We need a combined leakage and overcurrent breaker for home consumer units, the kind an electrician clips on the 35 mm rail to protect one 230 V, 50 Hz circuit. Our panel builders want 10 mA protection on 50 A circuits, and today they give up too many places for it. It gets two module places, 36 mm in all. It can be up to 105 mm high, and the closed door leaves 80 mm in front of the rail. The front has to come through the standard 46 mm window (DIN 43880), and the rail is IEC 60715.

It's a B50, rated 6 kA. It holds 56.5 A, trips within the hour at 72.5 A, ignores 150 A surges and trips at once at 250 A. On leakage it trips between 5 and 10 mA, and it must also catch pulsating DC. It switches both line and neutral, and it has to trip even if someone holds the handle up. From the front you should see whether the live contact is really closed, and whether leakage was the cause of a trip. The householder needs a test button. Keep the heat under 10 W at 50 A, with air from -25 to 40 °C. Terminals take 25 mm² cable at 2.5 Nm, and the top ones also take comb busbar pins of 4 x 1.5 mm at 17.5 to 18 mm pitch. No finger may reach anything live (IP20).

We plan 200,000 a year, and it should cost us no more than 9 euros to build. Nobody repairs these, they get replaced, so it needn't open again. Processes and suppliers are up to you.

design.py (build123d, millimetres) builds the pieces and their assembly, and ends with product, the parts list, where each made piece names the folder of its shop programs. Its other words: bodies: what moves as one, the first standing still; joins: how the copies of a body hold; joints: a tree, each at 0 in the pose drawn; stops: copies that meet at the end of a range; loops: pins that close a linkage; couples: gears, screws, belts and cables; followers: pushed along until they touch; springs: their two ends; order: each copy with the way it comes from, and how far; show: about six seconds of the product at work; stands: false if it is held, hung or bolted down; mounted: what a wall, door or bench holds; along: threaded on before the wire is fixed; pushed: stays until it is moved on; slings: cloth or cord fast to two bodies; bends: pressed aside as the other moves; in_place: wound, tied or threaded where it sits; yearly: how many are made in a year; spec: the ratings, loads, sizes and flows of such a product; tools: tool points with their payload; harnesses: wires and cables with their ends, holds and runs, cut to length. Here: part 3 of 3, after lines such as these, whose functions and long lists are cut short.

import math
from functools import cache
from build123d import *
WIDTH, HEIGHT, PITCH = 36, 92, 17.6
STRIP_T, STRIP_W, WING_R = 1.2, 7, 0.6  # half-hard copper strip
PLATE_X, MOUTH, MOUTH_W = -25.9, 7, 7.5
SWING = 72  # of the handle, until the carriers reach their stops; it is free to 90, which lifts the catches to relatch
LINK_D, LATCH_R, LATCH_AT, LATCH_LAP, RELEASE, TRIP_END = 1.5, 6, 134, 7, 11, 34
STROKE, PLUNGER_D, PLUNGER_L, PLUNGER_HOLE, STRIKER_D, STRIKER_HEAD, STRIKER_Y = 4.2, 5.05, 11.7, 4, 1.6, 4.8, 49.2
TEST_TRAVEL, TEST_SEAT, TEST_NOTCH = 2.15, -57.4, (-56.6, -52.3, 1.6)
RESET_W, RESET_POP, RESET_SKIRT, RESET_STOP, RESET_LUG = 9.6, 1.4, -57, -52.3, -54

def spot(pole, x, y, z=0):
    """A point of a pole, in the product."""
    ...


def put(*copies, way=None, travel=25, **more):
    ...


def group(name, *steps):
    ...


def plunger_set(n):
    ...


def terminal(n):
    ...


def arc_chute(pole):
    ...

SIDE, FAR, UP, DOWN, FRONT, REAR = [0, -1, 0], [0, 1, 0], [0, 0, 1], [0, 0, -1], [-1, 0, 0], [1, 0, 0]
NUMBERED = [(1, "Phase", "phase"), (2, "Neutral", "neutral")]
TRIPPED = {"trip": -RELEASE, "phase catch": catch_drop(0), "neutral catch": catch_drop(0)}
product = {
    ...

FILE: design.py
    "order": [
        {"put": ["Phase shell-1"]},
        put("Rail latch-1"), put("Latch spring-1"),
        group("setting", "Setting nut-1", put("Setting screw-1", way=DOWN)), put("@setting"),
        put("Handle-1", way=FRONT), put("Pivot pin-1", "Pivot pin-3"), put("Phase carrier-1"),
        group("thermal", "Bracket-1", put("Primary-1", way=FRONT), put("Bimetal-1", way=UP), put("Arc runner-1", way=UP),
              put("Phase braid-1", way=UP), put("Contact arm-1"), put("Moving tip-1", way=UP)),
        put("@thermal"),
        terminal(1),
        group("magnetic", "Fixed contact-1", put("Fixed tip-1", way=DOWN), put("Coil-1", way=FRONT), put("Line plate-1", way=REAR), put("Yoke-1", way=FAR),
              *plunger_set(1), put("@terminal 1", way=UP)),
        put("@magnetic"), put("Contact spring-1"), put("Catch-1"),
        put("Phase trip lever-1"), put("Link-1"), put("Handle spring-1"),
        *arc_chute("Phase"),
        put("Neutral shell-1"),
        put("Rail latch-2"), put("Tie pin-2", travel=40), put("Latch spring-2"),
        put("Handle-2", way=FRONT), put("Pivot pin-2", "Pivot pin-4"), put("Reset button-1", way=FRONT),
        group("test", "Test button-1", put("Test spring-1", way=REAR)), put("@test", way=FRONT),
        put("Release lever-1"), put("Button spring-1"), put("Return spring-2"), put("Neutral carrier-1"),
        group("neutral contact", "Neutral bracket-1", put("Primary-2", way=FRONT), put("Neutral braid-1", way=FRONT),
              put("Contact arm-2", way=UP), put("Moving tip-2", way=UP)),
        put("@neutral contact"),
        group("trip coil", "Bobbin-1", {"put": ["Trip winding-1"], "in_place": "wound"}, put("Yoke-2", way=FAR), *plunger_set(2)), put("@trip coil"),
        terminal(2),
        group("neutral line", "Neutral bar-1", put("Fixed tip-2", way=DOWN), put("@terminal 2", way=UP)), put("@neutral line"),
        *arc_chute("Neutral"), put("Test contact-1"),
        put("Contact spring-2"), put("Catch-2"), put("Neutral trip lever-1"), put("Return spring-1"), put("Link-2"), put("Handle spring-2"), put("Test leaf-1"),
        group("ring", "Ring core-1", {"put": ["Ring winding-1"], "in_place": "wound"}, put("Ring case-1", way=DOWN), {"put": ["Ring potting-1"], "in_place": "poured"}),
        put("@ring", way=DOWN), put("Load plate-1", "Load plate-2", way=FRONT), put("Board-1"), put("Side cover-1"),
        put(*[f"Rivet-{n}" for n in range(1, 5)], travel=40), put("Tie pin-1", travel=40),
        terminal(3), terminal(4), group("load end", "Terminal housing-1", put("@terminal 3", way=REAR, travel=35), put("@terminal 4", way=REAR, travel=35)),
        put("@load end", way=DOWN, travel=35), put("Bottom insert-1", way=DOWN),
    ],
    "spec": {
        "volts": 230, "amps": 50, "hz": 50, "ka": 6, "watts_lost": 9, "ip": 20, "size": [73, WIDTH, HEIGHT], "grams": 205,
        "mates": [["Phase shell-1", "DIN foot"],
                  *[[f"Cage-{n}", "comb terminal", spot(pole, PLATE_X + STRIP_T + MOUTH / 2, HEIGHT), UP] for n, pole, _ in NUMBERED]],
        "swap": {"pull": FRONT, "grip": "Neutral shell-1", "release": "latch", "live": False, "tools": True},
    },
    "show": [
        {"move": {"handle": SWING}, "seconds": 1.2},
        {"move": {"handle": 0}, "seconds": 1.2},
        {"move": {"test": TEST_TRAVEL, "neutral plunger": 0.05}, "seconds": 0.7},
        {"move": {"neutral plunger": 2.1, "trip": -RELEASE}, "seconds": 0.6},
        {"move": {"neutral plunger": STROKE, **TRIPPED}, "seconds": 0.4},
        {"move": {"reset": RESET_POP, "test": 0, **TRIPPED}, "seconds": 0.4},
        {"move": {"neutral plunger": 0, "handle": SWING, "trip": -RELEASE, "phase catch": 0, "neutral catch": 0}, "seconds": 1},
    ],
}
